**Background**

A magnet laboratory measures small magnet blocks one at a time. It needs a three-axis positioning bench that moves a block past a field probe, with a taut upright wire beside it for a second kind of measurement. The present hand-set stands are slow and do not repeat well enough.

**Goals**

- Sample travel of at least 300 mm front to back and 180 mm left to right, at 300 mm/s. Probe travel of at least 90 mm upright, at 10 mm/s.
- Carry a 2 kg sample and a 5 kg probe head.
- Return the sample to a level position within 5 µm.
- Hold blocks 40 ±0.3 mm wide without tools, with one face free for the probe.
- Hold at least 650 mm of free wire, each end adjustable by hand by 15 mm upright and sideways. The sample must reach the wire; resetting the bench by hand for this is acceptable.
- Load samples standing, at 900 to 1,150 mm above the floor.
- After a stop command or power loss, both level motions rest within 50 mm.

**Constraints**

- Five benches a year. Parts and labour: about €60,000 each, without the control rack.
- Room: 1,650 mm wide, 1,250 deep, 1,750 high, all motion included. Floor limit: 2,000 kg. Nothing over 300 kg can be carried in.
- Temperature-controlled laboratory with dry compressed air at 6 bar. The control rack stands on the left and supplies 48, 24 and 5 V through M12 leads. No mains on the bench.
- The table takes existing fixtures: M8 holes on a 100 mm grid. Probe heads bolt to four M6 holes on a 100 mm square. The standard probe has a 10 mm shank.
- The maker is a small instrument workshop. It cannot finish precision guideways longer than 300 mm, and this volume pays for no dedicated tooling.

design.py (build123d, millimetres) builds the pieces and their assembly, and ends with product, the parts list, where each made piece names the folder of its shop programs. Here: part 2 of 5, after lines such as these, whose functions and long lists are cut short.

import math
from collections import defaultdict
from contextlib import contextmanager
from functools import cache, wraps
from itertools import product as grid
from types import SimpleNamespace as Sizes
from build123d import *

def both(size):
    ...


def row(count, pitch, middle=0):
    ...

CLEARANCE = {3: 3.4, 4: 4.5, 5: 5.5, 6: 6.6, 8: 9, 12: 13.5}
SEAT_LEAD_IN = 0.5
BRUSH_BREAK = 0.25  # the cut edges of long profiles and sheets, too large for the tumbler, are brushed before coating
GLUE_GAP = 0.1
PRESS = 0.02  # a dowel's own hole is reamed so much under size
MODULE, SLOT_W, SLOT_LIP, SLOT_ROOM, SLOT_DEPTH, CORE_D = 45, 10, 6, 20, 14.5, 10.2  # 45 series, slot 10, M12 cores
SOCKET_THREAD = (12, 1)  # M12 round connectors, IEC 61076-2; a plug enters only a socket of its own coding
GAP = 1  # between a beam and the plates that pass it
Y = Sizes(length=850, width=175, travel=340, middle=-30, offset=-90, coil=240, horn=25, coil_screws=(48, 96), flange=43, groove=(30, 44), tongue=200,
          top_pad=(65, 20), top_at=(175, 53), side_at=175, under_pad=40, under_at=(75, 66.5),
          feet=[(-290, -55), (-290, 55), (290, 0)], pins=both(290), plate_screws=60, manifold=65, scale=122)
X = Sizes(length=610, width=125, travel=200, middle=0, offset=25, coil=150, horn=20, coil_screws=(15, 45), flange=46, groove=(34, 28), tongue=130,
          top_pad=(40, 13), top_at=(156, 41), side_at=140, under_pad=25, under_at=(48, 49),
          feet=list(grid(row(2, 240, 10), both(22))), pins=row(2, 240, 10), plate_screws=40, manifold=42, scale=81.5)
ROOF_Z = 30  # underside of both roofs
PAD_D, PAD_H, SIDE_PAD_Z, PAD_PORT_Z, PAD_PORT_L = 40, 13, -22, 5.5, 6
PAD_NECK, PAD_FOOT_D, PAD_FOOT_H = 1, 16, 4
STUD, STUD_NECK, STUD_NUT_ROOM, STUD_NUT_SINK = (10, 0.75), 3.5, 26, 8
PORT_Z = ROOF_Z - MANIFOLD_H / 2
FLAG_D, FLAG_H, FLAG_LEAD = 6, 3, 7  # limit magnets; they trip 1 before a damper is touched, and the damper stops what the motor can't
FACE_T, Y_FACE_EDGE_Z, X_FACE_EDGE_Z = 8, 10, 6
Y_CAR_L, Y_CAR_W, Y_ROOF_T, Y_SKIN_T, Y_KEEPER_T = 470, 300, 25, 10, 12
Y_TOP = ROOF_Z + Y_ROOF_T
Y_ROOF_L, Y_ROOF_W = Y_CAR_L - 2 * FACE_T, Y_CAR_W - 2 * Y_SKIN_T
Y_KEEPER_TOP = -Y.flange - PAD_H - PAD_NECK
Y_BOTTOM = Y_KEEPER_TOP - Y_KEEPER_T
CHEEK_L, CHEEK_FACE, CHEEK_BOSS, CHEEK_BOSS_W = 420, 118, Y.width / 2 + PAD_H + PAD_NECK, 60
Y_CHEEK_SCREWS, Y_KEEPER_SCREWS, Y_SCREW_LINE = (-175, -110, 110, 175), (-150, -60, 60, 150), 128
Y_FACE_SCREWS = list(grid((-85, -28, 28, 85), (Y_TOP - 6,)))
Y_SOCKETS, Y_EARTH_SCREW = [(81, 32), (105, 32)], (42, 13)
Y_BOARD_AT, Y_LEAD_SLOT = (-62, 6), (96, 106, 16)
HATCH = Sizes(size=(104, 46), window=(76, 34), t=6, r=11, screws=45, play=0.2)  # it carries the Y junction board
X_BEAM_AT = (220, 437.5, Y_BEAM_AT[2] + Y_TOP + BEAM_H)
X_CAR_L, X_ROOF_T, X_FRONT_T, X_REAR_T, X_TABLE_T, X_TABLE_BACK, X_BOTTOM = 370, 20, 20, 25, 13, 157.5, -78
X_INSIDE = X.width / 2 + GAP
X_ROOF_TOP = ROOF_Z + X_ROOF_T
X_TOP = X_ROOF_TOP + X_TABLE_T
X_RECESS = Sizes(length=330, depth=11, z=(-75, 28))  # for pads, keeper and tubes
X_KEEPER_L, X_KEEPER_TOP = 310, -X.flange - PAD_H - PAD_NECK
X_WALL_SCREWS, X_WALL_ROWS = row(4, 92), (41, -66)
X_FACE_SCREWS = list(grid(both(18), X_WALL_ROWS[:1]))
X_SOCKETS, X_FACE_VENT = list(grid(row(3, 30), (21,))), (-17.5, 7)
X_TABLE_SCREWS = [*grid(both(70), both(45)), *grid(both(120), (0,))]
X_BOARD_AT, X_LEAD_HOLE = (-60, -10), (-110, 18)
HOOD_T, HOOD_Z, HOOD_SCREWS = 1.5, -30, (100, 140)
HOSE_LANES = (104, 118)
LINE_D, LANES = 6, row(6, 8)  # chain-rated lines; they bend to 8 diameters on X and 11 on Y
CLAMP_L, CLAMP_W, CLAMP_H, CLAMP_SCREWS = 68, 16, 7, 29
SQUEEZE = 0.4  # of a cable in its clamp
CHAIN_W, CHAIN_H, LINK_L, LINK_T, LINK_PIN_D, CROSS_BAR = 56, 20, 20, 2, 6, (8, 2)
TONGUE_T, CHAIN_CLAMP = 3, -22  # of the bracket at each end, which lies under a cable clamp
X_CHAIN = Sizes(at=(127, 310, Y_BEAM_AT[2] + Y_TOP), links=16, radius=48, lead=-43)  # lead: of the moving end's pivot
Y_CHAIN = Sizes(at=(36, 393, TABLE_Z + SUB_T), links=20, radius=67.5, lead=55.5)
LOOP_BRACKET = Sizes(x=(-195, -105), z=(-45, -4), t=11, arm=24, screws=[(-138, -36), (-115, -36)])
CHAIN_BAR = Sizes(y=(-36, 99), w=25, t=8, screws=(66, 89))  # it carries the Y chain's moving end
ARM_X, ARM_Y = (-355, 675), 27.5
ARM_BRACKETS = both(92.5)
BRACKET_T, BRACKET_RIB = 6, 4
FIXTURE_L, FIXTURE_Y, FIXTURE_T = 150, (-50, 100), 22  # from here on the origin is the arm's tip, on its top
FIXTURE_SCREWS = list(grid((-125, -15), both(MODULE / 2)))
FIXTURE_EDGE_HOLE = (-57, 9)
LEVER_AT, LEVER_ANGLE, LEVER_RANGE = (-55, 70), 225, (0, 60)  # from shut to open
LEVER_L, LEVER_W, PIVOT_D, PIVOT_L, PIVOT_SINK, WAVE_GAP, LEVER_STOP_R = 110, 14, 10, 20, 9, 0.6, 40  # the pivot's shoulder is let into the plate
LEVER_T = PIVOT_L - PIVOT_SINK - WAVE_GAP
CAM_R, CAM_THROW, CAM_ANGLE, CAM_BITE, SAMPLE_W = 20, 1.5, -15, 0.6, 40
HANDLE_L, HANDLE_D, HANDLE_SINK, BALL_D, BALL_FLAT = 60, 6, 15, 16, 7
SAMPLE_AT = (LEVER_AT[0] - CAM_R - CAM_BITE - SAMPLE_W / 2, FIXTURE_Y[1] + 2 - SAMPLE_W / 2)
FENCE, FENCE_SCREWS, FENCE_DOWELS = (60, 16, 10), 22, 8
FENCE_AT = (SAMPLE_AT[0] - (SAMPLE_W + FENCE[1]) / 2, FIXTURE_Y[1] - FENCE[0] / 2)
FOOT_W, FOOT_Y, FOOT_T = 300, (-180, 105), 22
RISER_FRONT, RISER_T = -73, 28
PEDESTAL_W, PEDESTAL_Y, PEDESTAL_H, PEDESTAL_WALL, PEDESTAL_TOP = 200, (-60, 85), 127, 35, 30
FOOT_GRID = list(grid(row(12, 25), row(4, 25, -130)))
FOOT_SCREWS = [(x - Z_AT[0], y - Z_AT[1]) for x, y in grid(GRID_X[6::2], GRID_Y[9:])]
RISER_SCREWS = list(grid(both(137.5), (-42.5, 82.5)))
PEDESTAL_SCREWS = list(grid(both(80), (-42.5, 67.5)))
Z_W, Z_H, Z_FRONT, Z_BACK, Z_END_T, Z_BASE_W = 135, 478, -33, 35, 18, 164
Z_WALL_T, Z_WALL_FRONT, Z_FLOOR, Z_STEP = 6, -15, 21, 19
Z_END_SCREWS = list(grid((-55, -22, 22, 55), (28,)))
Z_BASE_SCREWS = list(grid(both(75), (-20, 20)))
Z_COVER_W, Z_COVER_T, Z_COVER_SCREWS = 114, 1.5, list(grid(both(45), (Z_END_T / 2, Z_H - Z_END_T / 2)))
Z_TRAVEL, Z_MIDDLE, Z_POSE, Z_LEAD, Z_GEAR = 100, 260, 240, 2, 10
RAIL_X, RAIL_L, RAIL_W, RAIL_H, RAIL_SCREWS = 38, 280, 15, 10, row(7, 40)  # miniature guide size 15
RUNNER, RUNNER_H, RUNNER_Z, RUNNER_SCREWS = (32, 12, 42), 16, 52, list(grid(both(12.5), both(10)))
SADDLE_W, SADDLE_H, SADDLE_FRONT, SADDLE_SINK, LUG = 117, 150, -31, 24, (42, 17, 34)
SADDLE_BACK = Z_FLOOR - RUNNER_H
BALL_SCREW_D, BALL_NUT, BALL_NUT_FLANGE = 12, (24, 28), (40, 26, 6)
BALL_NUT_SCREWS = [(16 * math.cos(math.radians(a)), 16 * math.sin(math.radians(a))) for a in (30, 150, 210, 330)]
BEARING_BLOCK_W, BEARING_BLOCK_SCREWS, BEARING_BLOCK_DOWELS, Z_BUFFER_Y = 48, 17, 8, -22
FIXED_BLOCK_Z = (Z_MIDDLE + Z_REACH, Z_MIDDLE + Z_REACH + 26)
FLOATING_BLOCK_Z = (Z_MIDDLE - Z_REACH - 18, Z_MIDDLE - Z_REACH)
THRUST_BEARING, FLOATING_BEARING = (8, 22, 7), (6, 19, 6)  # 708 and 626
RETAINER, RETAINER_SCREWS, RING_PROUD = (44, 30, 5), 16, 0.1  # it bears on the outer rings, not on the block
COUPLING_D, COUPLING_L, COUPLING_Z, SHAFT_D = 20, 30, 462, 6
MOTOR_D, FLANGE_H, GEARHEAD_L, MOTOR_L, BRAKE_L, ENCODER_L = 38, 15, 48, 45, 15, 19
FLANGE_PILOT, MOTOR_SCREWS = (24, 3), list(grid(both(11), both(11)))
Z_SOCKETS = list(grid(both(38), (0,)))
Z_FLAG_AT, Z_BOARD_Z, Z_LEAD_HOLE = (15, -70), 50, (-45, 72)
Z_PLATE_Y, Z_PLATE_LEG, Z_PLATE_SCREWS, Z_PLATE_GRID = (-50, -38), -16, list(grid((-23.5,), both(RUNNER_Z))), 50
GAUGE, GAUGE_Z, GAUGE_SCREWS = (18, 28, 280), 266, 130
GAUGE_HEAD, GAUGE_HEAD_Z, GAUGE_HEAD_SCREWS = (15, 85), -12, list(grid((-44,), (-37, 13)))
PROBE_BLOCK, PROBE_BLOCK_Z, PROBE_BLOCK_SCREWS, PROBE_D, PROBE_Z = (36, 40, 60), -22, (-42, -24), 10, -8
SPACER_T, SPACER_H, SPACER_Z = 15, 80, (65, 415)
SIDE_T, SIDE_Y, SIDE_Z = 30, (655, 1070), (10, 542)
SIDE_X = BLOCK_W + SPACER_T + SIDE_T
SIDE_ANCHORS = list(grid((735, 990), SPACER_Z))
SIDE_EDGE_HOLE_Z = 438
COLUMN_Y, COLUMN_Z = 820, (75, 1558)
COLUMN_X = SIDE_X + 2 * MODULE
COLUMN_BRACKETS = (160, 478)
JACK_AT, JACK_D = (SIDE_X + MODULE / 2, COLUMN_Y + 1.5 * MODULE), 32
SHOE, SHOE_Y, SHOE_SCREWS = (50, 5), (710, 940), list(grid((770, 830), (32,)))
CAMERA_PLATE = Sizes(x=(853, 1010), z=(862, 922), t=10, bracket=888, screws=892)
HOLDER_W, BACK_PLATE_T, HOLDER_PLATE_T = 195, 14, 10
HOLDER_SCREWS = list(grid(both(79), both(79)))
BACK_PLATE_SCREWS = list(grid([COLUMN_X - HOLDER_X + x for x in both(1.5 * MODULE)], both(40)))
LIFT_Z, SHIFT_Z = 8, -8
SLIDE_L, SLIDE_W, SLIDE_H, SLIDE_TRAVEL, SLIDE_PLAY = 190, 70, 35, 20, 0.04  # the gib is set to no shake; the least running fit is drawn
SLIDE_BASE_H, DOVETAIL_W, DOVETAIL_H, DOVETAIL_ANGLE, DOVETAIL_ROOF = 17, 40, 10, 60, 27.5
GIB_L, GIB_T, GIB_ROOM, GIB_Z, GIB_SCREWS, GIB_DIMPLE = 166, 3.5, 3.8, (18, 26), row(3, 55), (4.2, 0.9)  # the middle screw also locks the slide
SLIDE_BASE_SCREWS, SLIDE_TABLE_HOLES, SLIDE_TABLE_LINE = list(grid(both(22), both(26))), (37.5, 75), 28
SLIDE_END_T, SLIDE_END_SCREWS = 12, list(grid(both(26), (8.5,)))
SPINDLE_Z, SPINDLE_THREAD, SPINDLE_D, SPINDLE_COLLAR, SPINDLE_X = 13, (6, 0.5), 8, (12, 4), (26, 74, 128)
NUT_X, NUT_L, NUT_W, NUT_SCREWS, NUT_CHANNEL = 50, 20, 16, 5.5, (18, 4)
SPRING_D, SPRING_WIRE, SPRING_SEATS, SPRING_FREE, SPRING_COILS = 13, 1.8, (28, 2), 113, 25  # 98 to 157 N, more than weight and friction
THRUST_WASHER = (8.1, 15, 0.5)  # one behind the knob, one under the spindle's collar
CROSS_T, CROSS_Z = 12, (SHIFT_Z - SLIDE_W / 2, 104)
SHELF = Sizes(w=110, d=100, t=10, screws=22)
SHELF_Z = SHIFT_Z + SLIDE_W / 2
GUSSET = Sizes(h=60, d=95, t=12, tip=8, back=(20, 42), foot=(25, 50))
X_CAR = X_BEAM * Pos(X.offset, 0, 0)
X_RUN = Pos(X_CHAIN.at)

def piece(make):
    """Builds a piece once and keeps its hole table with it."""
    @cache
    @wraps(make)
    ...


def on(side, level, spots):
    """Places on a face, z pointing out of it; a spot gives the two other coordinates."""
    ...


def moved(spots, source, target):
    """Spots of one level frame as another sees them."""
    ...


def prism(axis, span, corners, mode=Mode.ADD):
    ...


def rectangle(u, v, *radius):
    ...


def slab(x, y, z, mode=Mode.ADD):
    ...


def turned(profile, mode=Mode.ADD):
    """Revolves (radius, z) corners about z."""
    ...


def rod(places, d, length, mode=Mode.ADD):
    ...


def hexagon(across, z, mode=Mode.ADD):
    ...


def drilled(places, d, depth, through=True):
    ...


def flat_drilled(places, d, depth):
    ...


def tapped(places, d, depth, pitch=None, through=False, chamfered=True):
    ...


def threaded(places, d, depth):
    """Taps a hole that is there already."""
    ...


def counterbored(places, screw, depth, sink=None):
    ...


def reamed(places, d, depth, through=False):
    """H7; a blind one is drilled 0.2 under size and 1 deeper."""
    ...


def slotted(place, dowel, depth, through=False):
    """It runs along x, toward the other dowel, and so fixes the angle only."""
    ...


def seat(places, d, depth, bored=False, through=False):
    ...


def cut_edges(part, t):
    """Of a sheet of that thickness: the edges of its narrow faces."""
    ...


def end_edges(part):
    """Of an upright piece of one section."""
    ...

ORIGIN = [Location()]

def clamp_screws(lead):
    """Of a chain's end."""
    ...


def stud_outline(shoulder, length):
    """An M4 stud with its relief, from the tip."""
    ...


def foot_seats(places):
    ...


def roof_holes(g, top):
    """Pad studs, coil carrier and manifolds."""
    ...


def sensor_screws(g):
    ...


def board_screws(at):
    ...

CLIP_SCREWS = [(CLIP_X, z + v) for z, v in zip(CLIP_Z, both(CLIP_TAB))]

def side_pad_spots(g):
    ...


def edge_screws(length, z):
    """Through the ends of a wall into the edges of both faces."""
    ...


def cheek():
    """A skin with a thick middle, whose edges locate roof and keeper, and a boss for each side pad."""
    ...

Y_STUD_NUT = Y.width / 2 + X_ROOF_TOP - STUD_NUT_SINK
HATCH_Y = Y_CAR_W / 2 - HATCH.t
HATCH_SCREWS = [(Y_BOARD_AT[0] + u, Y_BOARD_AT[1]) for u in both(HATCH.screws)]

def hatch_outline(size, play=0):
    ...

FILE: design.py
@piece
def make_y_set_cheek():
    floor = Y.width / 2 + PAD_H + STUD_NECK
    with BuildPart() as p:
        cheek()
        seat(on("-y", CHEEK_BOSS, side_pad_spots(Y)), PAD_D + 2, floor - CHEEK_BOSS)
        seat(on("+y", Y_CAR_W / 2, side_pad_spots(Y)), STUD_NUT_ROOM, Y_CAR_W / 2 - Y_STUD_NUT)
        tapped(on("+y", Y_STUD_NUT, side_pad_spots(Y)), STUD[0], Y_STUD_NUT - floor, STUD[1], through=True)
        drilled(on("+y", Y_CAR_W / 2, [(0, PORT_Z)]), 10, Y_CAR_W / 2 - CHEEK_FACE)  # air in
        prism("y", (CHEEK_FACE, HATCH_Y), hatch_outline(HATCH.window), Mode.SUBTRACT)
        prism("y", (HATCH_Y, Y_CAR_W / 2), hatch_outline(HATCH.size), Mode.SUBTRACT)
        tapped(on("+y", HATCH_Y, HATCH_SCREWS), 3, 7)
        tapped(on("+y", Y_CAR_W / 2, CLIP_SCREWS[:1]), 4, Y_SKIN_T, through=True)
        tapped(on("+y", Y_CAR_W / 2, CLIP_SCREWS[1:]), 4, Y_SKIN_T)
    return p.part


@piece
def make_y_hatch():
    with BuildPart() as p:
        prism("y", (HATCH_Y, Y_CAR_W / 2), hatch_outline(HATCH.size, HATCH.play))
        counterbored(on("+y", Y_CAR_W / 2, HATCH_SCREWS), 3, HATCH.t)
        tapped(on("-y", HATCH_Y, board_screws(Y_BOARD_AT)), 3, HATCH.t, through=True)
    return p.part


def under_pad_seats(g, top):
    foot_seats(on("+z", top, grid(both(g.under_at[0]), g.under_at[1:])))


def keeper_outline(g, length, inner, outer):
    tongue, tip = g.tongue / 2, g.width / 2 - g.groove[1] + GAP / 2
    return [(-length / 2, outer), (-length / 2, inner), (-tongue, inner, 7), (-tongue, tip, 4), (tongue, tip, 4), (tongue, inner, 7), (length / 2, inner), (length / 2, outer)]


@piece
def make_y_keeper():
    slot_l, slot_y, slot_w = Y_LEAD_SLOT
    with BuildPart() as p:
        prism("z", (Y_BOTTOM, Y_KEEPER_TOP), keeper_outline(Y, Y_CAR_L, Y.width / 2 + GAP, Y_ROOF_W / 2))
        prism("z", (Y_BOTTOM, Y_KEEPER_TOP), rectangle(both(slot_l / 2), row(2, slot_w, slot_y), 7), Mode.SUBTRACT)
        under_pad_seats(Y, Y_KEEPER_TOP)
        counterbored(on("-z", Y_BOTTOM, grid(Y_KEEPER_SCREWS, (Y_SCREW_LINE,))), 6, Y_KEEPER_T)
        tapped(on("-z", Y_BOTTOM, sensor_screws(Y)), 3, 7)
    return p.part


def face(width, top, screws, edge_z):
    edge = [(-FACE_T / 2, edge_z)]
    slab((-FACE_T, 0), both(width / 2), (GAP, top))
    counterbored(on("-x", -FACE_T, screws), 4, FACE_T)
    tapped(on("+y", width / 2, edge) + on("-y", -width / 2, edge), 3, 11)


def socket_holes(sockets):
    tapped(on("-x", -FACE_T, sockets), SOCKET_THREAD[0], FACE_T, SOCKET_THREAD[1], through=True)


@piece
def make_y_plug_face():
    with BuildPart() as p:
        face(Y_ROOF_W, Y_TOP, Y_FACE_SCREWS, Y_FACE_EDGE_Z)
        socket_holes(Y_SOCKETS)
        tapped(on("-x", -FACE_T, [Y_EARTH_SCREW]), 4, FACE_T, through=True)
    return p.part


@piece
def make_y_blank_face():
    with BuildPart() as p:
        face(Y_ROOF_W, Y_TOP, Y_FACE_SCREWS, Y_FACE_EDGE_Z)
    return p.part


def chain_bend(c):
    """From the fixed end's pivot to where the bend begins."""
    return (c.links * LINK_L - math.pi * c.radius + c.lead) / 2


def chain_pivots(c):
    """(x, z): along the lower run, round the bend, and back along the upper run."""
    start, pivots = chain_bend(c), []
    for run in range(0, c.links * LINK_L + 1, LINK_L):
        turn = min(max(run - start, 0) / c.radius, math.pi)
        past = max(run - start - math.pi * c.radius, 0)
        pivots.append((min(run, start) + c.radius * math.sin(turn) - past, CHAIN_H / 2 + c.radius * (1 - math.cos(turn))))
    return pivots


def chain(c):
    """Outer and inner links in turn, each with two cross bars; they are drawn as one piece"""
    pivots, side = chain_pivots(c), CHAIN_W / 2
    links = [Location(((x0 + x1) / 2, (z0 + z1) / 2), math.degrees(math.atan2(z1 - z0, x1 - x0))) for (x0, z0), (x1, z1) in zip(pivots, pivots[1:])]
    with BuildPart() as p:
        for k, s in grid(range(2), both(1)):
            with BuildSketch(Plane.XZ.offset(s * (side - k * LINK_T))), Locations(*links[k::2]):
                SlotCenterToCenter(LINK_L - 0.2, CHAIN_H - 1 - k)
            extrude(amount=-s * LINK_T)
        with BuildSketch(Plane.XZ), Locations(*links), GridLocations(0, CHAIN_H - 2 - CROSS_BAR[1], 1, 2):
            Rectangle(*CROSS_BAR)
        extrude(amount=side - LINK_T / 2, both=True)
        for name, s in (("-y", -1), ("+y", 1)):
            rod(on(name, s * (side - LINK_T - 1), (pivots[0], pivots[-1])), LINK_PIN_D, 2 * LINK_T + 1)
    return p.part


@piece
def make_chain_bracket():
    """Its two eyes take the pins of the last link."""
    inner, outer, r = CHAIN_W / 2 + 0.1, CHAIN_W / 2 + LINK_T, CHAIN_H / 2
    with BuildPart() as p:
        slab((CHAIN_CLAMP - CLAMP_W / 2, -r), both(CLAMP_L / 2), (0, TONGUE_T))
        for s in both(1):
            prism("y", sorted((s * inner, s * outer)), [(CHAIN_CLAMP + CLAMP_W / 2 + 1, 0), (r - 2, 0, 4), (r - 2, r + 7, 7), (-r + 4, r + 7, 4)])
        drilled(on("+y", outer, [(0, r)]), LINK_PIN_D + 0.1, 2 * outer)
        drilled(on("+z", TONGUE_T, clamp_screws(0)), CLEARANCE[4], TONGUE_T)
    return p.part


@piece
def make_y_chain():
    return chain(Y_CHAIN)


@piece
def make_x_chain():
    return chain(X_CHAIN)


@piece
def make_chain_bar():
    b = CHAIN_BAR
    with BuildPart() as p:
        slab(both(b.w / 2), b.y, (0, b.t))
        drilled(on("+z", b.t, grid((0,), b.screws)), CLEARANCE[4], b.t)
        tapped(on("+z", b.t, grid((0,), both(CLAMP_SCREWS))), 4, b.t, through=True)
    return p.part


@piece
def make_cable_clamp():
    with BuildPart() as p:
        slab(both(CLAMP_L / 2), both(CLAMP_W / 2), (0, CLAMP_H))
        rod(on("+y", -CLAMP_W / 2, grid(LANES, (CLAMP_H + SQUEEZE / 2,))), LINE_D, CLAMP_W, Mode.SUBTRACT)
        drilled(on("-z", 0, grid(both(CLAMP_SCREWS), (0,))), CLEARANCE[4], CLAMP_H)
    return p.part


# ================================================================== X carriage
X_ROOF_L = X_CAR_L - 2 * FACE_T
X_RECESS_FLOOR = X_INSIDE + X_RECESS.depth
X_UPPER_SCREWS, X_LOWER_SCREWS = (list(grid(X_WALL_SCREWS, (z,))) for z in X_WALL_ROWS)


@piece
def make_x_roof():
    with BuildPart() as p:
        slab(both(X_ROOF_L / 2), both(X_INSIDE), (ROOF_Z, X_ROOF_TOP))
        roof_holes(X, X_ROOF_TOP)
        tapped(on("+z", X_ROOF_TOP, X_TABLE_SCREWS), 6, 11)
        tapped(on("+y", X_INSIDE, X_UPPER_SCREWS) + on("-y", -X_INSIDE, X_UPPER_SCREWS), 5, 12)
        tapped(on("+x", X_ROOF_L / 2, X_FACE_SCREWS) + on("-x", -X_ROOF_L / 2, X_FACE_SCREWS), 4, 10)
    return p.part


def x_wall(thick):
    outer = X_INSIDE + thick
    slab(both(X_CAR_L / 2), (X_INSIDE, outer), (X_BOTTOM, X_ROOF_TOP))
    prism("y", (X_INSIDE, X_RECESS_FLOOR), rectangle(both(X_RECESS.length / 2), X_RECESS.z, 9), Mode.SUBTRACT)
    counterbored(on("+y", outer, X_UPPER_SCREWS), 5, thick)
    counterbored(on("+y", outer, X_LOWER_SCREWS), 5, outer - X_RECESS_FLOOR)
    drilled(on("+y", outer, edge_screws(X_CAR_L, X_FACE_EDGE_Z)), CLEARANCE[3], thick)


@piece
def make_x_front_wall():
    outer, floor = X_INSIDE + X_FRONT_T, X.width / 2 + PAD_H + PAD_NECK
    with BuildPart() as p:
        x_wall(X_FRONT_T)
        seat(on("-y", X_RECESS_FLOOR, side_pad_spots(X)), PAD_D + 2, floor - X_RECESS_FLOOR)
        foot_seats(on("-y", floor, side_pad_spots(X)))
        tapped(on("+y", outer, [(-x, z) for x, z in LOOP_BRACKET.screws]), 5, outer - X_RECESS_FLOOR, through=True)
    return p.part


@piece
def make_x_rear_wall():
    outer, floor = X_INSIDE + X_REAR_T, X.width / 2 + PAD_H + STUD_NECK
    with BuildPart() as p:
        x_wall(X_REAR_T)
        seat(on("-y", X_RECESS_FLOOR, side_pad_spots(X)), PAD_D + 2, floor - X_RECESS_FLOOR)
        tapped(on("+y", outer, side_pad_spots(X)), STUD[0], outer - floor, STUD[1], through=True)
        drilled(on("+y", outer, [(0, PORT_Z)]), 9, outer - X_RECESS_FLOOR)  # air in
        drilled(on("+y", outer, [X_LEAD_HOLE]), 16, outer - X_RECESS_FLOOR)
        tapped(on("+y", outer, board_screws(X_BOARD_AT)), 3, 7)
        tapped(on("-z", X_BOTTOM, sensor_screws(X)), 3, 7)
    return p.part


@piece
def make_x_keeper():
    with BuildPart() as p:
        prism("z", (X_RECESS.z[0], X_KEEPER_TOP), keeper_outline(X, X_KEEPER_L, X_INSIDE, X_RECESS_FLOOR))
        under_pad_seats(X, X_KEEPER_TOP)
        tapped(on("+y", X_RECESS_FLOOR, X_LOWER_SCREWS[1:3]), 5, 10)
        tapped(on("+y", X_RECESS_FLOOR, X_LOWER_SCREWS[::3]), 5, X_RECESS.depth, through=True)
    return p.part


@piece
def make_x_plug_face():
    with BuildPart() as p:
        face(2 * X_INSIDE, X_ROOF_TOP, X_FACE_SCREWS, X_FACE_EDGE_Z)
        socket_holes(X_SOCKETS)
    return p.part


@piece
def make_x_blank_face():
    with BuildPart() as p:
        face(2 * X_INSIDE, X_ROOF_TOP, X_FACE_SCREWS, X_FACE_EDGE_Z)
        drilled(on("-x", -FACE_T, [X_FACE_VENT]), 4, FACE_T)
    return p.part


HOOD_SPOTS = list(grid(HOOD_SCREWS, (X_TOP - X_TABLE_T / 2,)))
BRACKET_FEET = list(grid(ARM_BRACKETS, [ARM_Y + v for v in both(1.5 * MODULE)]))


@piece
def make_x_table():
    half = X_CAR_L / 2
    with BuildPart() as p:
        front = -X_INSIDE - X_FRONT_T
        prism("z", (X_ROOF_TOP, X_TOP), [(-half, front), (half, front), (half, X_TABLE_BACK, 3), (-half, X_TABLE_BACK, 3)])
        counterbored(on("+z", X_TOP, X_TABLE_SCREWS), 6, X_TABLE_T)
        tapped(on("+z", X_TOP, BRACKET_FEET), 8, X_TABLE_T, through=True)
        tapped(on("+x", half, HOOD_SPOTS) + on("-x", -half, HOOD_SPOTS), 4, 8)
    return p.part


HOOD_HOSES = list(grid(HOSE_LANES, (PORT_Z,)))
HOSE_HOLE_D = 11


@piece
def make_x_hood():
    x, y, t = X_CAR_L / 2, X_TABLE_BACK, HOOD_T
    with BuildPart() as p:
        prism("z", (HOOD_Z, X_TOP), [(-x - t, X_INSIDE), (-x, X_INSIDE), (-x, y, t), (x, y, t), (x, X_INSIDE), (x + t, X_INSIDE), (x + t, y + t, 2 * t), (-x - t, y + t, 2 * t)])
        chamfer(cut_edges(p, t), BRUSH_BREAK)
        drilled(on("+x", x + t, HOOD_SPOTS) + on("-x", -x - t, HOOD_SPOTS), CLEARANCE[4], t)
        drilled(on("-x", -x - t, HOOD_HOSES), HOSE_HOLE_D, t)
    return p.part


@piece
def make_grommet():
    r, lip = HOSE_HOLE_D / 2, HOSE_HOLE_D / 2 + 1.2
    with BuildPart() as p:
        turned([(4, 2), (lip, 2, 1), (lip, 0), (r, 0), (r, -HOOD_T), (lip, -HOOD_T), (r - 0.3, -HOOD_T - 2), (4, -HOOD_T - 2)])
    return p.part


X_CLAMP_SCREWS = moved(clamp_screws(X_CHAIN.lead), X_RUN, X_CAR)


@piece
def make_loop_bracket():
    b, wall = LOOP_BRACKET, -X_INSIDE - X_FRONT_T
    tip = X_CHAIN.at[1] - X_BEAM_AT[1] - CLAMP_L / 2
    with BuildPart() as p:
        prism("z", b.z, [(b.x[0], wall), (b.x[0], tip, 3), (b.x[0] + b.arm, tip, 3), (b.x[0] + b.arm, wall - b.t, 7), (b.x[1], wall - b.t), (b.x[1], wall)])
        counterbored(on("-y", wall - b.t, b.screws), 5, b.t)
        tapped(on("+z", b.z[1], X_CLAMP_SCREWS), 4, 11.5)
    return p.part


# ================================================================== slotted profiles and their fittings
def profile_section(columns, rows):
    """Outline and hollows of a 45-series profile, as (x, y) corners, and the places of its core holes."""
    w, h = columns * MODULE / 2, rows * MODULE / 2
    half = [(SLOT_W / 2, 0), (SLOT_W / 2, SLOT_LIP), (SLOT_ROOM / 2, SLOT_LIP), (SLOT_ROOM / 2, SLOT_LIP + 3), (SLOT_W / 2 - 0.5, SLOT_DEPTH)]
    slot = [*[(-u, v) for u, v in half], *half[::-1]]
    outline = []
    for turn, (count, along, out) in enumerate([(columns, w, h), (rows, h, w)] * 2):
        side = [(-along, -out, 3), *[(c + u, v - out) for c in row(count, MODULE) for u, v in slot]]
        for u, v, *radius in side:
            z = complex(u, v) * 1j ** turn
            outline.append((round(z.real, 3), round(z.imag, 3), *radius))
    room = MODULE - SLOT_ROOM - 6
    hollows = [rectangle(row(2, room, c), both(h - 4), 2) for c in row(columns - 1, MODULE)]
    hollows += [rectangle(row(2, room, c), row(2, room, r), 2) for c, r in grid(row(columns, MODULE), row(rows - 1, MODULE))]
    return outline, hollows, list(grid(row(columns, MODULE), row(rows, MODULE)))


def profile(columns, rows, length):
    outline, hollows, cores = profile_section(columns, rows)
    prism("z", (0, length), outline)
    for hollow in hollows:
        prism("z", (0, length), hollow, Mode.SUBTRACT)
    rod(on("+z", 0, cores), CORE_D, length, Mode.SUBTRACT)


ARM_SECTION, COLUMN_SECTION = (2, 1), (4, 2)


@piece
def make_arm():
    with BuildPart() as p:
        profile(*ARM_SECTION, ARM_X[1] - ARM_X[0])
        chamfer(end_edges(p), BRUSH_BREAK)
    return p.part


@piece
def make_column():
    with BuildPart() as p:
        profile(*COLUMN_SECTION, COLUMN_Z[1] - COLUMN_Z[0])
        chamfer(end_edges(p), BRUSH_BREAK)
        threaded(on("-z", 0, [(JACK_AT[0] - COLUMN_X, JACK_AT[1] - COLUMN_Y - MODULE)]), 12, 30)
    return p.part


@piece
def make_slot_nut():
    """z = 0 is the profile's face; it slides along x."""
    half = [(4.8, -2), (4.8, -SLOT_LIP), (9.5, -SLOT_LIP), (9.5, -SLOT_LIP - 2.8), (6.3, -12)]
    with BuildPart() as p:
        prism("x", both(10), [*half, *[(-u, v) for u, v in half[::-1]]])
        tapped(on("+z", -2, [(0, 0)]), 8, 10, through=True)
    return p.part


def bracket_spots(cells):
    return list(grid(row(cells, MODULE), row(cells, MODULE, cells * MODULE / 2)))


def bracket(cells, width):
    """Die-cast angle with two ribs: its legs lie on z = 0 and y = 0."""
    leg, t = cells * MODULE - 3, BRACKET_T
    with BuildPart() as p:
        prism("x", both(width / 2), [(0, 0), (leg, 0), (leg, t), (t, t, 3), (t, leg), (0, leg)])
        for s in both(1):
            prism("x", sorted((s * width / 2, s * (width / 2 - BRACKET_RIB))), [(0, 0), (leg, 0), (leg, t), (t, leg), (0, leg)])
        drilled(on("+z", t, bracket_spots(cells)) + on("+y", t, bracket_spots(cells)), CLEARANCE[8], t)
    return p.part


@piece
def make_small_bracket():
    return bracket(1, 43)


@piece
def make_large_bracket():
    return bracket(2, 80)


# ================================================================== fixture
def lever_stop(angle, side):
    """Where a 6 mm pin meets the lever's flank at that angle."""
    z = complex(LEVER_STOP_R, side * (LEVER_W / 2 + 3)) * complex(math.cos(math.radians(LEVER_ANGLE + angle)), math.sin(math.radians(LEVER_ANGLE + angle)))
    return LEVER_AT[0] + z.real, LEVER_AT[1] + z.imag


LEVER_STOPS = [lever_stop(LEVER_RANGE[0], -1), lever_stop(LEVER_RANGE[1], 1)]
SAMPLE_STOP = (SAMPLE_AT[0], SAMPLE_AT[1] - SAMPLE_W / 2 - 3)  # on the side to which the block would roll the eccentric open
FENCE_SPOTS, FENCE_PINS = ([(FENCE_AT[0], FENCE_AT[1] + v) for v in both(size)] for size in (FENCE_SCREWS, FENCE_DOWELS))


@piece
def make_fixture_plate():
    with BuildPart() as p:
        prism("z", (0, FIXTURE_T), rectangle((-FIXTURE_L, 0), FIXTURE_Y, 3))
        counterbored(on("+z", FIXTURE_T, FIXTURE_SCREWS), 8, FIXTURE_T)
        seat(on("+z", FIXTURE_T, [LEVER_AT]), PIVOT_D, PIVOT_SINK, bored=True)
        tapped(on("+z", FIXTURE_T - PIVOT_SINK, [LEVER_AT]), 8, FIXTURE_T - PIVOT_SINK, through=True, chamfered=False)
        reamed(on("+z", FIXTURE_T, [*LEVER_STOPS, SAMPLE_STOP, *FENCE_PINS]), 6 - PRESS, 12)
        tapped(on("+z", FIXTURE_T, FENCE_SPOTS), 6, 14.5)
        tapped(on("-y", FIXTURE_Y[0], [FIXTURE_EDGE_HOLE]), 5, 10)
    return p.part


@piece
def make_lever():
    """Turned clockwise, its eccentric presses the sample against the fence."""
    with BuildPart() as p:
        with BuildSketch() as outline:
            with PolarLocations(CAM_THROW, 1, CAM_ANGLE):
                Circle(CAM_R)
            Rectangle(LEVER_L, LEVER_W, align=(Align.MIN, Align.CENTER))
            fillet(outline.vertices().filter_by(lambda v: v.X < CAM_R + CAM_THROW and math.isclose(abs(v.Y), LEVER_W / 2)), 7)
        extrude(amount=LEVER_T)
        reamed(on("+z", LEVER_T, [(0, 0)]), PIVOT_D, LEVER_T, through=True)
        reamed(on("+x", LEVER_L, [(0, LEVER_T / 2)]), HANDLE_D, HANDLE_SINK)
    return p.part


HANDLE_END, HANDLE_STUD_L, HANDLE_SHANK = HANDLE_L - BALL_FLAT, 6, HANDLE_D / 2 - 0.025
HANDLE_OUTLINE = [*stud_outline(HANDLE_END, HANDLE_STUD_L), (HANDLE_D / 2, HANDLE_END), (HANDLE_D / 2, 1), (HANDLE_SHANK, 0),
                  (HANDLE_SHANK, 1 - HANDLE_SINK), (HANDLE_SHANK - 0.5, 0.5 - HANDLE_SINK)]


@piece
def make_handle_rod():
    with BuildPart() as p:
        turned([(0, HANDLE_OUTLINE[0][1]), *HANDLE_OUTLINE, (0, HANDLE_OUTLINE[-1][1])])
    return p.part


@piece
def make_ball_knob():
    with BuildPart() as p:
        Sphere(BALL_D / 2)
        slab(both(BALL_D), both(BALL_D), (-BALL_D, -BALL_FLAT), Mode.SUBTRACT)
        tapped(on("-z", -BALL_FLAT, [(0, 0)]), 4, 7.2)
    return p.part


@piece
def make_pivot_screw():
    """ISO 7379 shoulder screw, 10 f9 x 20 on M8."""
    top, r = PIVOT_L, PIVOT_D / 2 - 0.02
    with BuildPart() as p:
        turned([(0, -13), (4, -13), (4, 0), (r, 0), (r, top), (8, top), (8, top + 7, 0.5), (0, top + 7)])
        hexagon(5, (top + 3, top + 7), Mode.SUBTRACT)
    return p.part


@piece
def make_fence():
    with BuildPart() as p:
        slab(both(FENCE[0] / 2), both(FENCE[1] / 2), (0, FENCE[2]))
        counterbored(on("+z", FENCE[2], grid(both(FENCE_SCREWS), (0,))), 6, FENCE[2])
        hole, slot = on("+z", FENCE[2], grid(both(FENCE_DOWELS), (0,)))
        reamed([hole], 6, FENCE[2], through=True)
        slotted(slot, 6, FENCE[2], through=True)
    return p.part


# ================================================================== vertical stage
RISER_Z = -PEDESTAL_H - RISER_T


@piece
def make_foot_plate():
    with BuildPart() as p:
        slab(both(FOOT_W / 2), FOOT_Y, (RISER_Z - FOOT_T, RISER_Z))
        tapped(on("+z", RISER_Z, FOOT_GRID + RISER_SCREWS), 6, 12)
        counterbored(on("+z", RISER_Z, FOOT_SCREWS), 8, FOOT_T)
    return p.part


@piece
def make_riser():
    with BuildPart() as p:
        slab(both(FOOT_W / 2), (RISER_FRONT, FOOT_Y[1]), (RISER_Z, -PEDESTAL_H))
        drilled(on("+z", -PEDESTAL_H, RISER_SCREWS), CLEARANCE[6], RISER_T)
        counterbored(on("-z", RISER_Z, PEDESTAL_SCREWS), 8, RISER_T)
    return p.part


@piece
def make_pedestal():
    window = rectangle((PEDESTAL_Y[0] + PEDESTAL_WALL, PEDESTAL_Y[1] - PEDESTAL_WALL), (-PEDESTAL_H - 20, -PEDESTAL_TOP))
    with BuildPart() as p:
        slab(both(PEDESTAL_W / 2), PEDESTAL_Y, (-PEDESTAL_H, 0))
        prism("x", both(PEDESTAL_W / 2), window, Mode.SUBTRACT)
        tapped(on("+z", 0, Z_BASE_SCREWS), 6, 15)
        tapped(on("-z", -PEDESTAL_H, PEDESTAL_SCREWS), 8, 12.5)
    return p.part


RAIL_SPOTS = list(grid(both(RAIL_X), [Z_MIDDLE + z for z in RAIL_SCREWS]))
BLOCK_MIDDLES = [sum(z) / 2 for z in (FIXED_BLOCK_Z, FLOATING_BLOCK_Z)]
Z_LIMITS = [(Z_FLAG_AT[0], Z_MIDDLE + Z_FLAG_AT[1] + z) for z in both(Z_TRAVEL / 2)]
GAUGE_SPOTS = [(0, GAUGE_Z + z) for z in both(GAUGE_SCREWS)]


@piece
def make_z_body():
    """A channel whose floor has a step: the rails lie against its shoulders."""
    wall, step = Z_W / 2 - Z_WALL_T, RAIL_X - RAIL_W / 2
    half = [(Z_W / 2, Z_BACK), (Z_W / 2, Z_WALL_FRONT), (wall, Z_WALL_FRONT), (wall, Z_FLOOR), (step, Z_FLOOR), (step, Z_STEP)]
    with BuildPart() as p:
        prism("z", (Z_END_T, Z_H - Z_END_T), [*half, *[(-x, y) for x, y in half[::-1]]])
        tapped(on("-y", Z_FLOOR, RAIL_SPOTS), 3, 8)
        tapped(on("-y", Z_STEP, Z_LIMITS + board_screws((0, Z_BOARD_Z))), 3, 7)
        counterbored(on("+y", Z_BACK, grid(both(BEARING_BLOCK_SCREWS), BLOCK_MIDDLES)), 5, Z_BACK - Z_STEP)
        reamed(on("+y", Z_BACK, grid(both(BEARING_BLOCK_DOWELS), BLOCK_MIDDLES)), 4 - PRESS, Z_BACK - Z_STEP, through=True)
        drilled(on("+y", Z_BACK, [Z_LEAD_HOLE]), 8, Z_BACK - Z_FLOOR)
        tapped(on("+z", Z_H - Z_END_T, Z_END_SCREWS) + on("-z", Z_END_T, Z_END_SCREWS), 6, 15.5)
        tapped(on("-x", -Z_W / 2, GAUGE_SPOTS), 4, Z_WALL_T, through=True)
    return p.part


@piece
def make_z_base():
    with BuildPart() as p:
        slab(both(Z_BASE_W / 2), (Z_FRONT, Z_BACK), (0, Z_END_T))
        counterbored(on("-z", 0, Z_END_SCREWS), 6, Z_END_T)
        drilled(on("+z", Z_END_T, Z_BASE_SCREWS), CLEARANCE[6], Z_END_T)
        tapped(on("-y", Z_FRONT, Z_COVER_SCREWS[::2]), 3, 6)
    return p.part


@piece
def make_z_head():
    with BuildPart() as p:
        slab(both(Z_W / 2), (Z_FRONT, Z_BACK), (Z_H - Z_END_T, Z_H))
        counterbored(on("+z", Z_H, Z_END_SCREWS), 6, Z_END_T)
        seat(on("+z", Z_H, [(0, 0)]), FLANGE_PILOT[0], Z_END_T, bored=True, through=True)
        drilled(on("+z", Z_H, MOTOR_SCREWS), CLEARANCE[3], Z_END_T)
        tapped(on("+z", Z_H, Z_SOCKETS), SOCKET_THREAD[0], Z_END_T, SOCKET_THREAD[1], through=True)
        tapped(on("-y", Z_FRONT, Z_COVER_SCREWS[1::2]), 3, 6)
    return p.part


@piece
def make_z_cover():
    with BuildPart() as p:
        slab(both(Z_COVER_W / 2), (Z_FRONT - Z_COVER_T, Z_FRONT), (0, Z_H))
        chamfer(p.edges(), BRUSH_BREAK)
        drilled(on("-y", Z_FRONT - Z_COVER_T, Z_COVER_SCREWS), CLEARANCE[3], Z_COVER_T)
    return p.part


@piece
def make_rail():
    with BuildPart() as p:
        slab(both(RAIL_W / 2), (-RAIL_H, 0), both(RAIL_L / 2))
        rod(on("+z", -RAIL_L / 2, grid(both(RAIL_W / 2), (-7,))), 2.4, RAIL_L, Mode.SUBTRACT)
        counterbored(on("-y", -RAIL_H, grid((0,), RAIL_SCREWS)), 3, RAIL_H, 4.5)
    return p.part


@piece
def make_runner():
    w, h, length = RUNNER
    with BuildPart() as p:
        slab(both(w / 2), (-RUNNER_H, h - RUNNER_H), both(length / 2))
        slab(both(RAIL_W / 2 + 0.04), (-RAIL_H - 0.04, 0), both(length / 2), Mode.SUBTRACT)
        rod(on("+z", -length / 2, grid(both(RAIL_W / 2), (-7,))), 2.32, length)  # the ball rows
        tapped(on("-y", -RUNNER_H, RUNNER_SCREWS), 3, 5)
    return p.part


RUNNERS = list(grid(both(RAIL_X), both(RUNNER_Z)))
SADDLE_SCREWS = [(x + u, z + v) for x, z in RUNNERS for u, v in RUNNER_SCREWS]


@piece
def make_saddle():
    top, channel = SADDLE_H / 2, BALL_SCREW_D / 2 + 2
    with BuildPart() as p:
        slab(both(SADDLE_W / 2), (SADDLE_FRONT, SADDLE_BACK), both(top))
        slab(both(LUG[0] / 2), (SADDLE_BACK, LUG[1]), (top - LUG[2], top))
        prism("y", (-channel, SADDLE_BACK), rectangle(both(channel), (-top - 10, top - LUG[2]), 5.5), Mode.SUBTRACT)
        seat(on("+z", top, [(0, 0)]), BALL_NUT[0] + 0.05, BALL_NUT[1] + 0.5, bored=True)
        drilled(on("+z", top - BALL_NUT[1] - 0.5, [(0, 0)]), 14, LUG[2] - BALL_NUT[1] + 5)
        tapped(on("+z", top, BALL_NUT_SCREWS), 4, 7.5)
        counterbored(on("-y", SADDLE_FRONT, SADDLE_SCREWS), 3, SADDLE_BACK - SADDLE_FRONT, SADDLE_SINK)
        tapped(on("+x", SADDLE_W / 2, Z_PLATE_SCREWS) + on("-x", -SADDLE_W / 2, Z_PLATE_SCREWS), 4, 9)
        seat(on("+y", SADDLE_BACK, [Z_FLAG_AT]), FLAG_D + GLUE_GAP, FLAG_H)
    return p.part


@piece
def make_z_plate():
    """Its legs pass the edges of the cover."""
    half = [(Z_W / 2, Z_PLATE_Y[0]), (Z_W / 2, Z_PLATE_LEG), (SADDLE_W / 2, Z_PLATE_LEG), (SADDLE_W / 2, Z_PLATE_Y[1])]
    thick, leg = Z_PLATE_Y[1] - Z_PLATE_Y[0], (Z_W - SADDLE_W) / 2
    with BuildPart() as p:
        prism("z", both(SADDLE_H / 2), [*half, *[(-x, y) for x, y in half[::-1]]])
        counterbored(on("+x", Z_W / 2, Z_PLATE_SCREWS) + on("-x", -Z_W / 2, Z_PLATE_SCREWS), 4, leg)
        tapped(on("-y", Z_PLATE_Y[0], grid(both(Z_PLATE_GRID), both(Z_PLATE_GRID))), 6, thick, through=True)
        counterbored(on("+y", Z_PLATE_Y[1], grid((0,), PROBE_BLOCK_SCREWS)), 5, thick)
        tapped(on("-x", -Z_W / 2, GAUGE_HEAD_SCREWS), 4, 11)
    return p.part


def bearing_block(z, buffer_side):
    middle = sum(z) / 2
    slab(both(BEARING_BLOCK_W / 2), (SADDLE_FRONT, Z_STEP), z)
    tapped(on("+y", Z_STEP, grid(both(BEARING_BLOCK_SCREWS), (middle,))), 5, 11)
    hole, slot = on("+y", Z_STEP, grid(both(BEARING_BLOCK_DOWELS), (middle,)))
    reamed([hole], 4, 6)
    slotted(slot, 4, 6)
    tapped(on(buffer_side, z[buffer_side == "+z"], [(0, Z_BUFFER_Y)]), 4, 8)


THRUST_TOP = FIXED_BLOCK_Z[1] + RING_PROUD

THRUST_Z = THRUST_TOP - 2 * THRUST_BEARING[2]
FLOATING_Z = FLOATING_BLOCK_Z[1] - FLOATING_BEARING[2] - 1


@piece
def make_fixed_block():
    bottom, top = FIXED_BLOCK_Z
    with BuildPart() as p:
        bearing_block(FIXED_BLOCK_Z, "-z")
        seat(on("+z", top, [(0, 0)]), THRUST_BEARING[1], top - THRUST_Z, bored=True)
        drilled(on("+z", THRUST_Z, [(0, 0)]), 18, THRUST_Z - bottom)
        tapped(on("+z", top, grid(both(RETAINER_SCREWS), (0,))), 3, 8)
    return p.part


@piece
def make_floating_block():
    bottom, top = FLOATING_BLOCK_Z
    with BuildPart() as p:
        bearing_block(FLOATING_BLOCK_Z, "+z")
        prism("z", FLOATING_BLOCK_Z, rectangle(both(4), (Z_STEP - 7, Z_STEP + 10), 3.5), Mode.SUBTRACT)  # for the limit sensors' leads
        seat(on("+z", top, [(0, 0)]), FLOATING_BEARING[1] + 0.01, top - FLOATING_Z + 1, bored=True)  # H7: the ring floats
        drilled(on("+z", FLOATING_Z - 1, [(0, 0)]), 15, FLOATING_Z - 1 - bottom)
    return p.part


@piece
def make_retainer():
    with BuildPart() as p:
        prism("z", (0, RETAINER[2]), rectangle(both(RETAINER[0] / 2), both(RETAINER[1] / 2), 4))
        drilled(on("+z", RETAINER[2], [(0, 0)]), 19, RETAINER[2])
        drilled(on("+z", RETAINER[2], grid(both(RETAINER_SCREWS), (0,))), CLEARANCE[3], RETAINER[2])
    return p.part


@piece
def make_ball_screw():
    r, journal, end = BALL_SCREW_D / 2, THRUST_BEARING[0] / 2, SHAFT_D / 2
    shoulder, nut = FLOATING_Z + FLOATING_BEARING[2], FIXED_BLOCK_Z[1] + 10
    with BuildPart() as p:
        turned([(0, FLOATING_Z - 2), (end - 0.5, FLOATING_Z - 2), (end, FLOATING_Z - 1.5), (end, shoulder), (end + 1.5, shoulder), (r, shoulder + 2), (r, THRUST_Z), (journal, THRUST_Z),
                (journal, nut), (end, nut + 1), (end, COUPLING_Z - 4.5), (end - 0.5, COUPLING_Z - 4), (0, COUPLING_Z - 4)])
    return p.part


@piece
def make_ball_nut():
    d, flats, thick = BALL_NUT_FLANGE
    with BuildPart() as p:
        rod(ORIGIN, d, thick)
        slab(both(d), both(flats / 2), (0, thick), Mode.INTERSECT)
        rod(ORIGIN, BALL_NUT[0], -BALL_NUT[1])
        drilled(on("+z", thick, [(0, 0)]), BALL_SCREW_D + 0.08, thick + BALL_NUT[1])
        drilled(on("+z", thick, BALL_NUT_SCREWS), CLEARANCE[4], thick)
    return p.part


def ring(bore, outside, width):
    with BuildPart() as p:
        turned(rectangle((bore / 2, outside / 2), (0, width)))
    return p.part


@piece
def make_thrust_inner_ring():
    return ring(THRUST_BEARING[0], 14.9, THRUST_BEARING[2])


@piece
def make_thrust_outer_ring():
    return ring(15, *THRUST_BEARING[1:])


@piece
def make_floating_inner_ring():
    return ring(FLOATING_BEARING[0], 10.2, FLOATING_BEARING[2])


@piece
def make_floating_outer_ring():
    return ring(10.3, *FLOATING_BEARING[1:])


@piece
def make_coupling():
    r, half = COUPLING_D / 2, COUPLING_L / 2
    bellows = [(r - 2 * (i % 2 == 0), z) for i, z in enumerate(row(9, 1.5))]
    with BuildPart() as p:
        turned([(SHAFT_D / 2, -half), (r, -half), (r, -6), *bellows, (r, 6), (r, half), (SHAFT_D / 2, half)])
    return p.part


FLANGE_OUTLINE = [(MOTOR_D / 2, FLANGE_H), (MOTOR_D / 2, 0), (FLANGE_PILOT[0] / 2 - 0.015, 0), (FLANGE_PILOT[0] / 2 - 0.015, SEAT_LEAD_IN - FLANGE_PILOT[1]),
                  (FLANGE_PILOT[0] / 2 - SEAT_LEAD_IN, -FLANGE_PILOT[1])]
FLANGE_BORE = COUPLING_D + 1


@piece
def make_motor_flange():
    with BuildPart() as p:
        turned([(0, FLANGE_H), *FLANGE_OUTLINE, (0, -FLANGE_PILOT[1])])
        seat(on("+z", FLANGE_H, [(0, 0)]), FLANGE_BORE, FLANGE_H + FLANGE_PILOT[1], bored=True, through=True)
        drilled(on("+z", FLANGE_H, MOTOR_SCREWS), CLEARANCE[3], FLANGE_H)
    return p.part


@piece
def make_gearhead():
    """Its case, with the ring gear."""
    r, pilot = MOTOR_D / 2, FLANGE_BORE / 2 - 0.02
    with BuildPart() as p:
        turned([(SHAFT_D / 2 + 0.03, -2), (pilot, -2), (pilot, 0), (r, 0), (r, GEARHEAD_L), (14, GEARHEAD_L), (14, 18), (SHAFT_D / 2 + 0.03, 18)])
        tapped(on("-z", 0, MOTOR_SCREWS), 3, 8)
    return p.part


@piece
def make_gearhead_output():
    """Planet carrier and output shaft."""
    tip, r = COUPLING_Z + 4 - Z_H - FLANGE_H, SHAFT_D / 2
    with BuildPart() as p:
        turned([(0, tip), (r - 0.5, tip), (r, tip + 0.5), (r, 18.05), (13.5, 18.05), (13.5, GEARHEAD_L - 0.05), (2.55, GEARHEAD_L - 0.05), (2.55, 36), (0, 36)])
    return p.part


@piece
def make_motor_stator():
    r = MOTOR_D / 2
    with BuildPart() as p:
        turned([(2.53, 0), (r, 0), (r, MOTOR_L), (2.53, MOTOR_L), (2.53, MOTOR_L - 5), (12, MOTOR_L - 5), (12, 5), (2.53, 5)])
    return p.part


@piece
def make_motor_rotor():
    end = MOTOR_L + BRAKE_L + 8
    with BuildPart() as p:
        turned([(0, -11), (2.5, -11), (2.5, 5.05), (11.5, 5.05), (11.5, MOTOR_L - 5.05), (2.5, MOTOR_L - 5.05), (2.5, end), (0, end)])
    return p.part


@piece
def make_motor_brake():
    return ring(5.1, MOTOR_D, BRAKE_L)


@piece
def make_motor_encoder():
    r = MOTOR_D / 2
    with BuildPart() as p:
        turned([(2.55, 0), (r, 0), (r, ENCODER_L, 2), (0, ENCODER_L), (0, 9), (2.55, 9)])
    return p.part


@piece
def make_gauge_housing():
    t, w, length = GAUGE
    with BuildPart() as p:
        prism("z", row(2, length, GAUGE_Z), rectangle((-Z_W / 2 - t, -Z_W / 2), both(w / 2), 2))
        counterbored(on("-x", -Z_W / 2 - t, GAUGE_SPOTS), 4, t)
    return p.part


@piece
def make_gauge_head():
    t, length = GAUGE_HEAD
    with BuildPart() as p:
        slab((-Z_W / 2 - t, -Z_W / 2), (Z_PLATE_Y[0], -GAUGE[1] / 2 - 0.5), row(2, length, GAUGE_HEAD_Z))
        counterbored(on("-x", -Z_W / 2 - t, GAUGE_HEAD_SCREWS), 4, t)
    return p.part


PROBE_FACE, PROBE_TOP = Z_PLATE_Y[0] - PROBE_BLOCK[1], PROBE_BLOCK_Z + PROBE_BLOCK[2] / 2
PROBE_SINK, PROBE_COLLAR, PROBE_STEM, PROBE_OUT = 25, (14, 14), 4, 96  # at the end of Y the tip is 2 from the sample


@piece
def make_probe_block():
    with BuildPart() as p:
        slab(both(PROBE_BLOCK[0] / 2), (PROBE_FACE, Z_PLATE_Y[0]), row(2, PROBE_BLOCK[2], PROBE_BLOCK_Z))
        tapped(on("+y", Z_PLATE_Y[0], grid((0,), PROBE_BLOCK_SCREWS)), 5, 15)
        reamed(on("-y", PROBE_FACE, [(0, PROBE_Z)]), PROBE_D, PROBE_SINK)
        tapped(on("+z", PROBE_TOP, [(0, PROBE_FACE + 12)]), 4, PROBE_TOP - PROBE_Z - 4, through=True)
    return p.part


@piece
def make_probe():
    r, collar, neck, stem = PROBE_D / 2 - 0.015, PROBE_COLLAR[0] / 2, PROBE_COLLAR[1], PROBE_STEM / 2
    with BuildPart() as p:
        turned([(0, -PROBE_SINK), (r - 0.5, -PROBE_SINK), (r, 0.5 - PROBE_SINK), (r, 0), (collar, 0), (collar, neck, 2), (stem, neck), (stem, PROBE_OUT, 1), (0, PROBE_OUT)])
    return p.part


# ================================================================== column
LARGE_BRACKETS = [Location(Plane((SIDE_X, COLUMN_Y, z), x_dir=(0, 0, 1), z_dir=(1, 0, 0))) for z in COLUMN_BRACKETS]
SIDE_BRACKET_SPOTS = [(COLUMN_Y - v, z + u) for z in COLUMN_BRACKETS for u, v in bracket_spots(2)]


@piece
def make_side_plate():
    with BuildPart() as p:
        slab((SIDE_X - SIDE_T, SIDE_X), SIDE_Y, SIDE_Z)
        counterbored(on("+x", SIDE_X, SIDE_ANCHORS), 12, SIDE_T)
        tapped(on("+x", SIDE_X, SIDE_BRACKET_SPOTS + SHOE_SCREWS), 8, 14)
        tapped(on("-y", SIDE_Y[0], [(SIDE_X - SIDE_T / 2, SIDE_EDGE_HOLE_Z)]), 8, 16)
    return p.part


@piece
def make_side_spacer():
    with BuildPart() as p:
        slab((0, SPACER_T), SIDE_Y, both(SPACER_H / 2))
        drilled(on("+x", SPACER_T, [(y, 0) for y, z in SIDE_ANCHORS[::2]]), CLEARANCE[12], SPACER_T)
    return p.part


@piece
def make_floor_shoe():
    leg, t = SHOE
    with BuildPart() as p:
        prism("y", SHOE_Y, [(0, 0), (leg, 0), (leg, t), (t, t), (t, leg), (0, leg)])
        drilled(on("+x", t, SHOE_SCREWS), CLEARANCE[8], t)
    return p.part


JACK_L = COLUMN_Z[0] - SHOE[1] + 25


@piece
def make_levelling_foot():
    with BuildPart() as p:
        turned([(0, 0), (JACK_D / 2, 0), (JACK_D / 2, 6), (8, 40), (6, 40), (6, JACK_L), (0, JACK_L)])
        hexagon(14, (40, 48))
    return p.part


COLUMN_BACK = COLUMN_Y + 2 * MODULE
CAMERA_PLATE_SCREWS = [(SIDE_X + x, CAMERA_PLATE.screws) for x in row(2, MODULE, MODULE)]
CAMERA_BRACKET_SPOT = [(CAMERA_PLATE.bracket, CAMERA_PLATE.z[1] - MODULE / 2)]


@piece
def make_camera_plate():
    c = CAMERA_PLATE
    with BuildPart() as p:
        slab(c.x, (0, c.t), c.z)
        drilled(on("+y", c.t, CAMERA_PLATE_SCREWS), CLEARANCE[8], c.t)
        tapped(on("-y", 0, CAMERA_BRACKET_SPOT), 8, c.t, through=True)
    return p.part


@piece
def make_camera_mount():
    with BuildPart() as p:
        prism("z", (0, 58), rectangle((-26, 29), (-10, 45), 3))
        tapped(on("-z", 0, [(0, 0)]), 8, 14)
        rod(on("-y", -10, [(-8, 22)]), 10, 12)  # the tilt's clamp knob
    return p.part


@piece
def make_camera():
    """It looks forward, at the fixture."""
    with BuildPart() as p:
        prism("z", (0, 57), rectangle((-47, 15), (-8, 75), 3))
        rod(on("-y", -8, [(-16, 30)]), 14, -1, Mode.SUBTRACT)
    return p.part


# ================================================================== wire holders
LIFT_Y = -BACK_PLATE_T - HOLDER_PLATE_T
CROSS_Y = LIFT_Y - SLIDE_H
SHIFT_Y = CROSS_Y - CROSS_T
ROOT_Y = SHIFT_Y - SLIDE_H
LIFT_SCREWS = [(v, LIFT_Z + u) for u, v in SLIDE_BASE_SCREWS]
SHIFT_SCREWS = [(u, SHIFT_Z + v) for u, v in SLIDE_BASE_SCREWS]
CROSS_SCREWS = list(grid(both(SLIDE_TABLE_LINE), [LIFT_Z + u for u in SLIDE_TABLE_HOLES]))
SHELF_SCREWS = list(grid(both(SHELF.screws), (SHELF_Z + SHELF.t / 2,)))
GUSSET_Z = SHELF_Z + SHELF.t
GUSSET_BACK, GUSSET_FOOT = [(0, GUSSET_Z + z) for z in GUSSET.back], [(0, SHIFT_Y - y) for y in GUSSET.foot]


@piece
def make_holder_back_plate():
    with BuildPart() as p:
        slab(both(HOLDER_W / 2), (-BACK_PLATE_T, 0), both(HOLDER_W / 2))
        counterbored(on("-y", -BACK_PLATE_T, BACK_PLATE_SCREWS), 8, BACK_PLATE_T)
        tapped(on("-y", -BACK_PLATE_T, HOLDER_SCREWS), 6, BACK_PLATE_T, through=True)
    return p.part


@piece
def make_holder_plate():
    with BuildPart() as p:
        slab(both(HOLDER_W / 2), (LIFT_Y, -BACK_PLATE_T), both(HOLDER_W / 2))
        counterbored(on("-y", LIFT_Y, HOLDER_SCREWS), 6, HOLDER_PLATE_T)
        counterbored(on("+y", -BACK_PLATE_T, LIFT_SCREWS), 5, HOLDER_PLATE_T)
    return p.part


def dovetail(z, play=0):
    """Half its width at that height."""
    return DOVETAIL_W / 2 + play - (SLIDE_BASE_H + DOVETAIL_H - z) / math.tan(math.radians(DOVETAIL_ANGLE))


@piece
def make_slide_base():
    top, (channel, floor) = SLIDE_BASE_H + DOVETAIL_H, NUT_CHANNEL
    half = [(SLIDE_W / 2, 0), (SLIDE_W / 2, SLIDE_BASE_H), (dovetail(SLIDE_BASE_H), SLIDE_BASE_H), (dovetail(top - 1), top - 1), (dovetail(top - 1), top)]
    with BuildPart() as p:
        prism("x", both(SLIDE_L / 2), [*half, *[(-y, z) for y, z in half[::-1]]])
        prism("z", (floor, top), rectangle((0, SLIDE_L), both(channel / 2), 4.5), Mode.SUBTRACT)
        flat_drilled(on("+x", 5, [(0, SPINDLE_Z)]), SPRING_D + 0.5, SPRING_SEATS[0] + 5)
        tapped(on("-z", 0, SLIDE_BASE_SCREWS), 5, 11)
        tapped(on("+x", SLIDE_L / 2, SLIDE_END_SCREWS) + on("-x", -SLIDE_L / 2, SLIDE_END_SCREWS), 4, 10)
    return p.part


NUT_SPOTS = [(NUT_X + u, 0) for u in both(NUT_SCREWS)]
SLIDE_TABLE_W = SLIDE_W - 1
GIB_MID = sum(GIB_Z) / 2
GIB_SPOTS, GIB_SEAT = list(grid(GIB_SCREWS, (GIB_MID,))), dovetail(GIB_MID) + GIB_T - GIB_DIMPLE[1]
GIB_SECTION = [(-dovetail(z, play), z) for z, play in ((GIB_Z[0], GIB_T), (GIB_Z[0], SLIDE_PLAY), (GIB_Z[1], SLIDE_PLAY), (GIB_Z[1], GIB_T))]


@piece
def make_slide_table():
    """It takes the nut at either end, so that the gib's screws can lie on the free side."""
    low = SLIDE_BASE_H + SLIDE_PLAY
    plain, gibbed = ([(SLIDE_TABLE_W / 2, SLIDE_H), (SLIDE_TABLE_W / 2, low), (dovetail(low + 1, play), low), (dovetail(low + 1, play), low + 1),
                      (dovetail(DOVETAIL_ROOF, play), DOVETAIL_ROOF)] for play in (SLIDE_PLAY, GIB_ROOM))
    with BuildPart() as p:
        prism("x", both((SLIDE_L - SLIDE_TRAVEL) / 2), [*plain, *[(-y, z) for y, z in gibbed[::-1]]])
        tapped(on("+z", SLIDE_H, grid([s * u for s in both(1) for u in SLIDE_TABLE_HOLES], both(SLIDE_TABLE_LINE))), 5, 11)
        counterbored(on("+z", SLIDE_H, [(s * x, y) for s in both(1) for x, y in NUT_SPOTS]), 3, SLIDE_H - DOVETAIL_ROOF)
        tapped(on("-y", -SLIDE_TABLE_W / 2, GIB_SPOTS), 4, SLIDE_TABLE_W / 2 - dovetail(GIB_MID - 2, GIB_ROOM), through=True)
    return p.part


@piece
def make_gib():
    back = dovetail(GIB_Z[1], GIB_T)
    with BuildPart() as p:
        prism("x", both(GIB_L / 2), GIB_SECTION)
        flat_drilled(on("-y", -back, GIB_SPOTS), GIB_DIMPLE[0], back - GIB_SEAT)
    return p.part


@piece
def make_slide_end():
    with BuildPart() as p:
        slab((0, SLIDE_END_T), both(SLIDE_W / 2), (0, SLIDE_H - 1))
        drilled(on("+x", SLIDE_END_T, SLIDE_END_SCREWS), CLEARANCE[4], SLIDE_END_T)
        reamed(on("+x", SLIDE_END_T, [(0, SPINDLE_Z)]), SPINDLE_D, SLIDE_END_T, through=True)
    return p.part


@piece
def make_slide_nut():
    with BuildPart() as p:
        slab(row(2, NUT_L, NUT_X), both(NUT_W / 2), (NUT_CHANNEL[1] + 1, DOVETAIL_ROOF))
        seat(on("-x", NUT_X - NUT_L / 2, [(0, SPINDLE_Z)]), SPRING_D + 0.5, SPRING_SEATS[1])
        tapped(on("-x", NUT_X - NUT_L / 2 + SPRING_SEATS[1], [(0, SPINDLE_Z)]), SPINDLE_THREAD[0], NUT_L - SPRING_SEATS[1], SPINDLE_THREAD[1], through=True)
        tapped(on("+z", DOVETAIL_ROOF, NUT_SPOTS), 3, 7)
    return p.part


KNOB_X = SLIDE_L / 2 + SLIDE_END_T + THRUST_WASHER[2] + 0.05  # the end play is set at the knob's screw
SPINDLE_FLAT = SPINDLE_D / 2 - 0.5
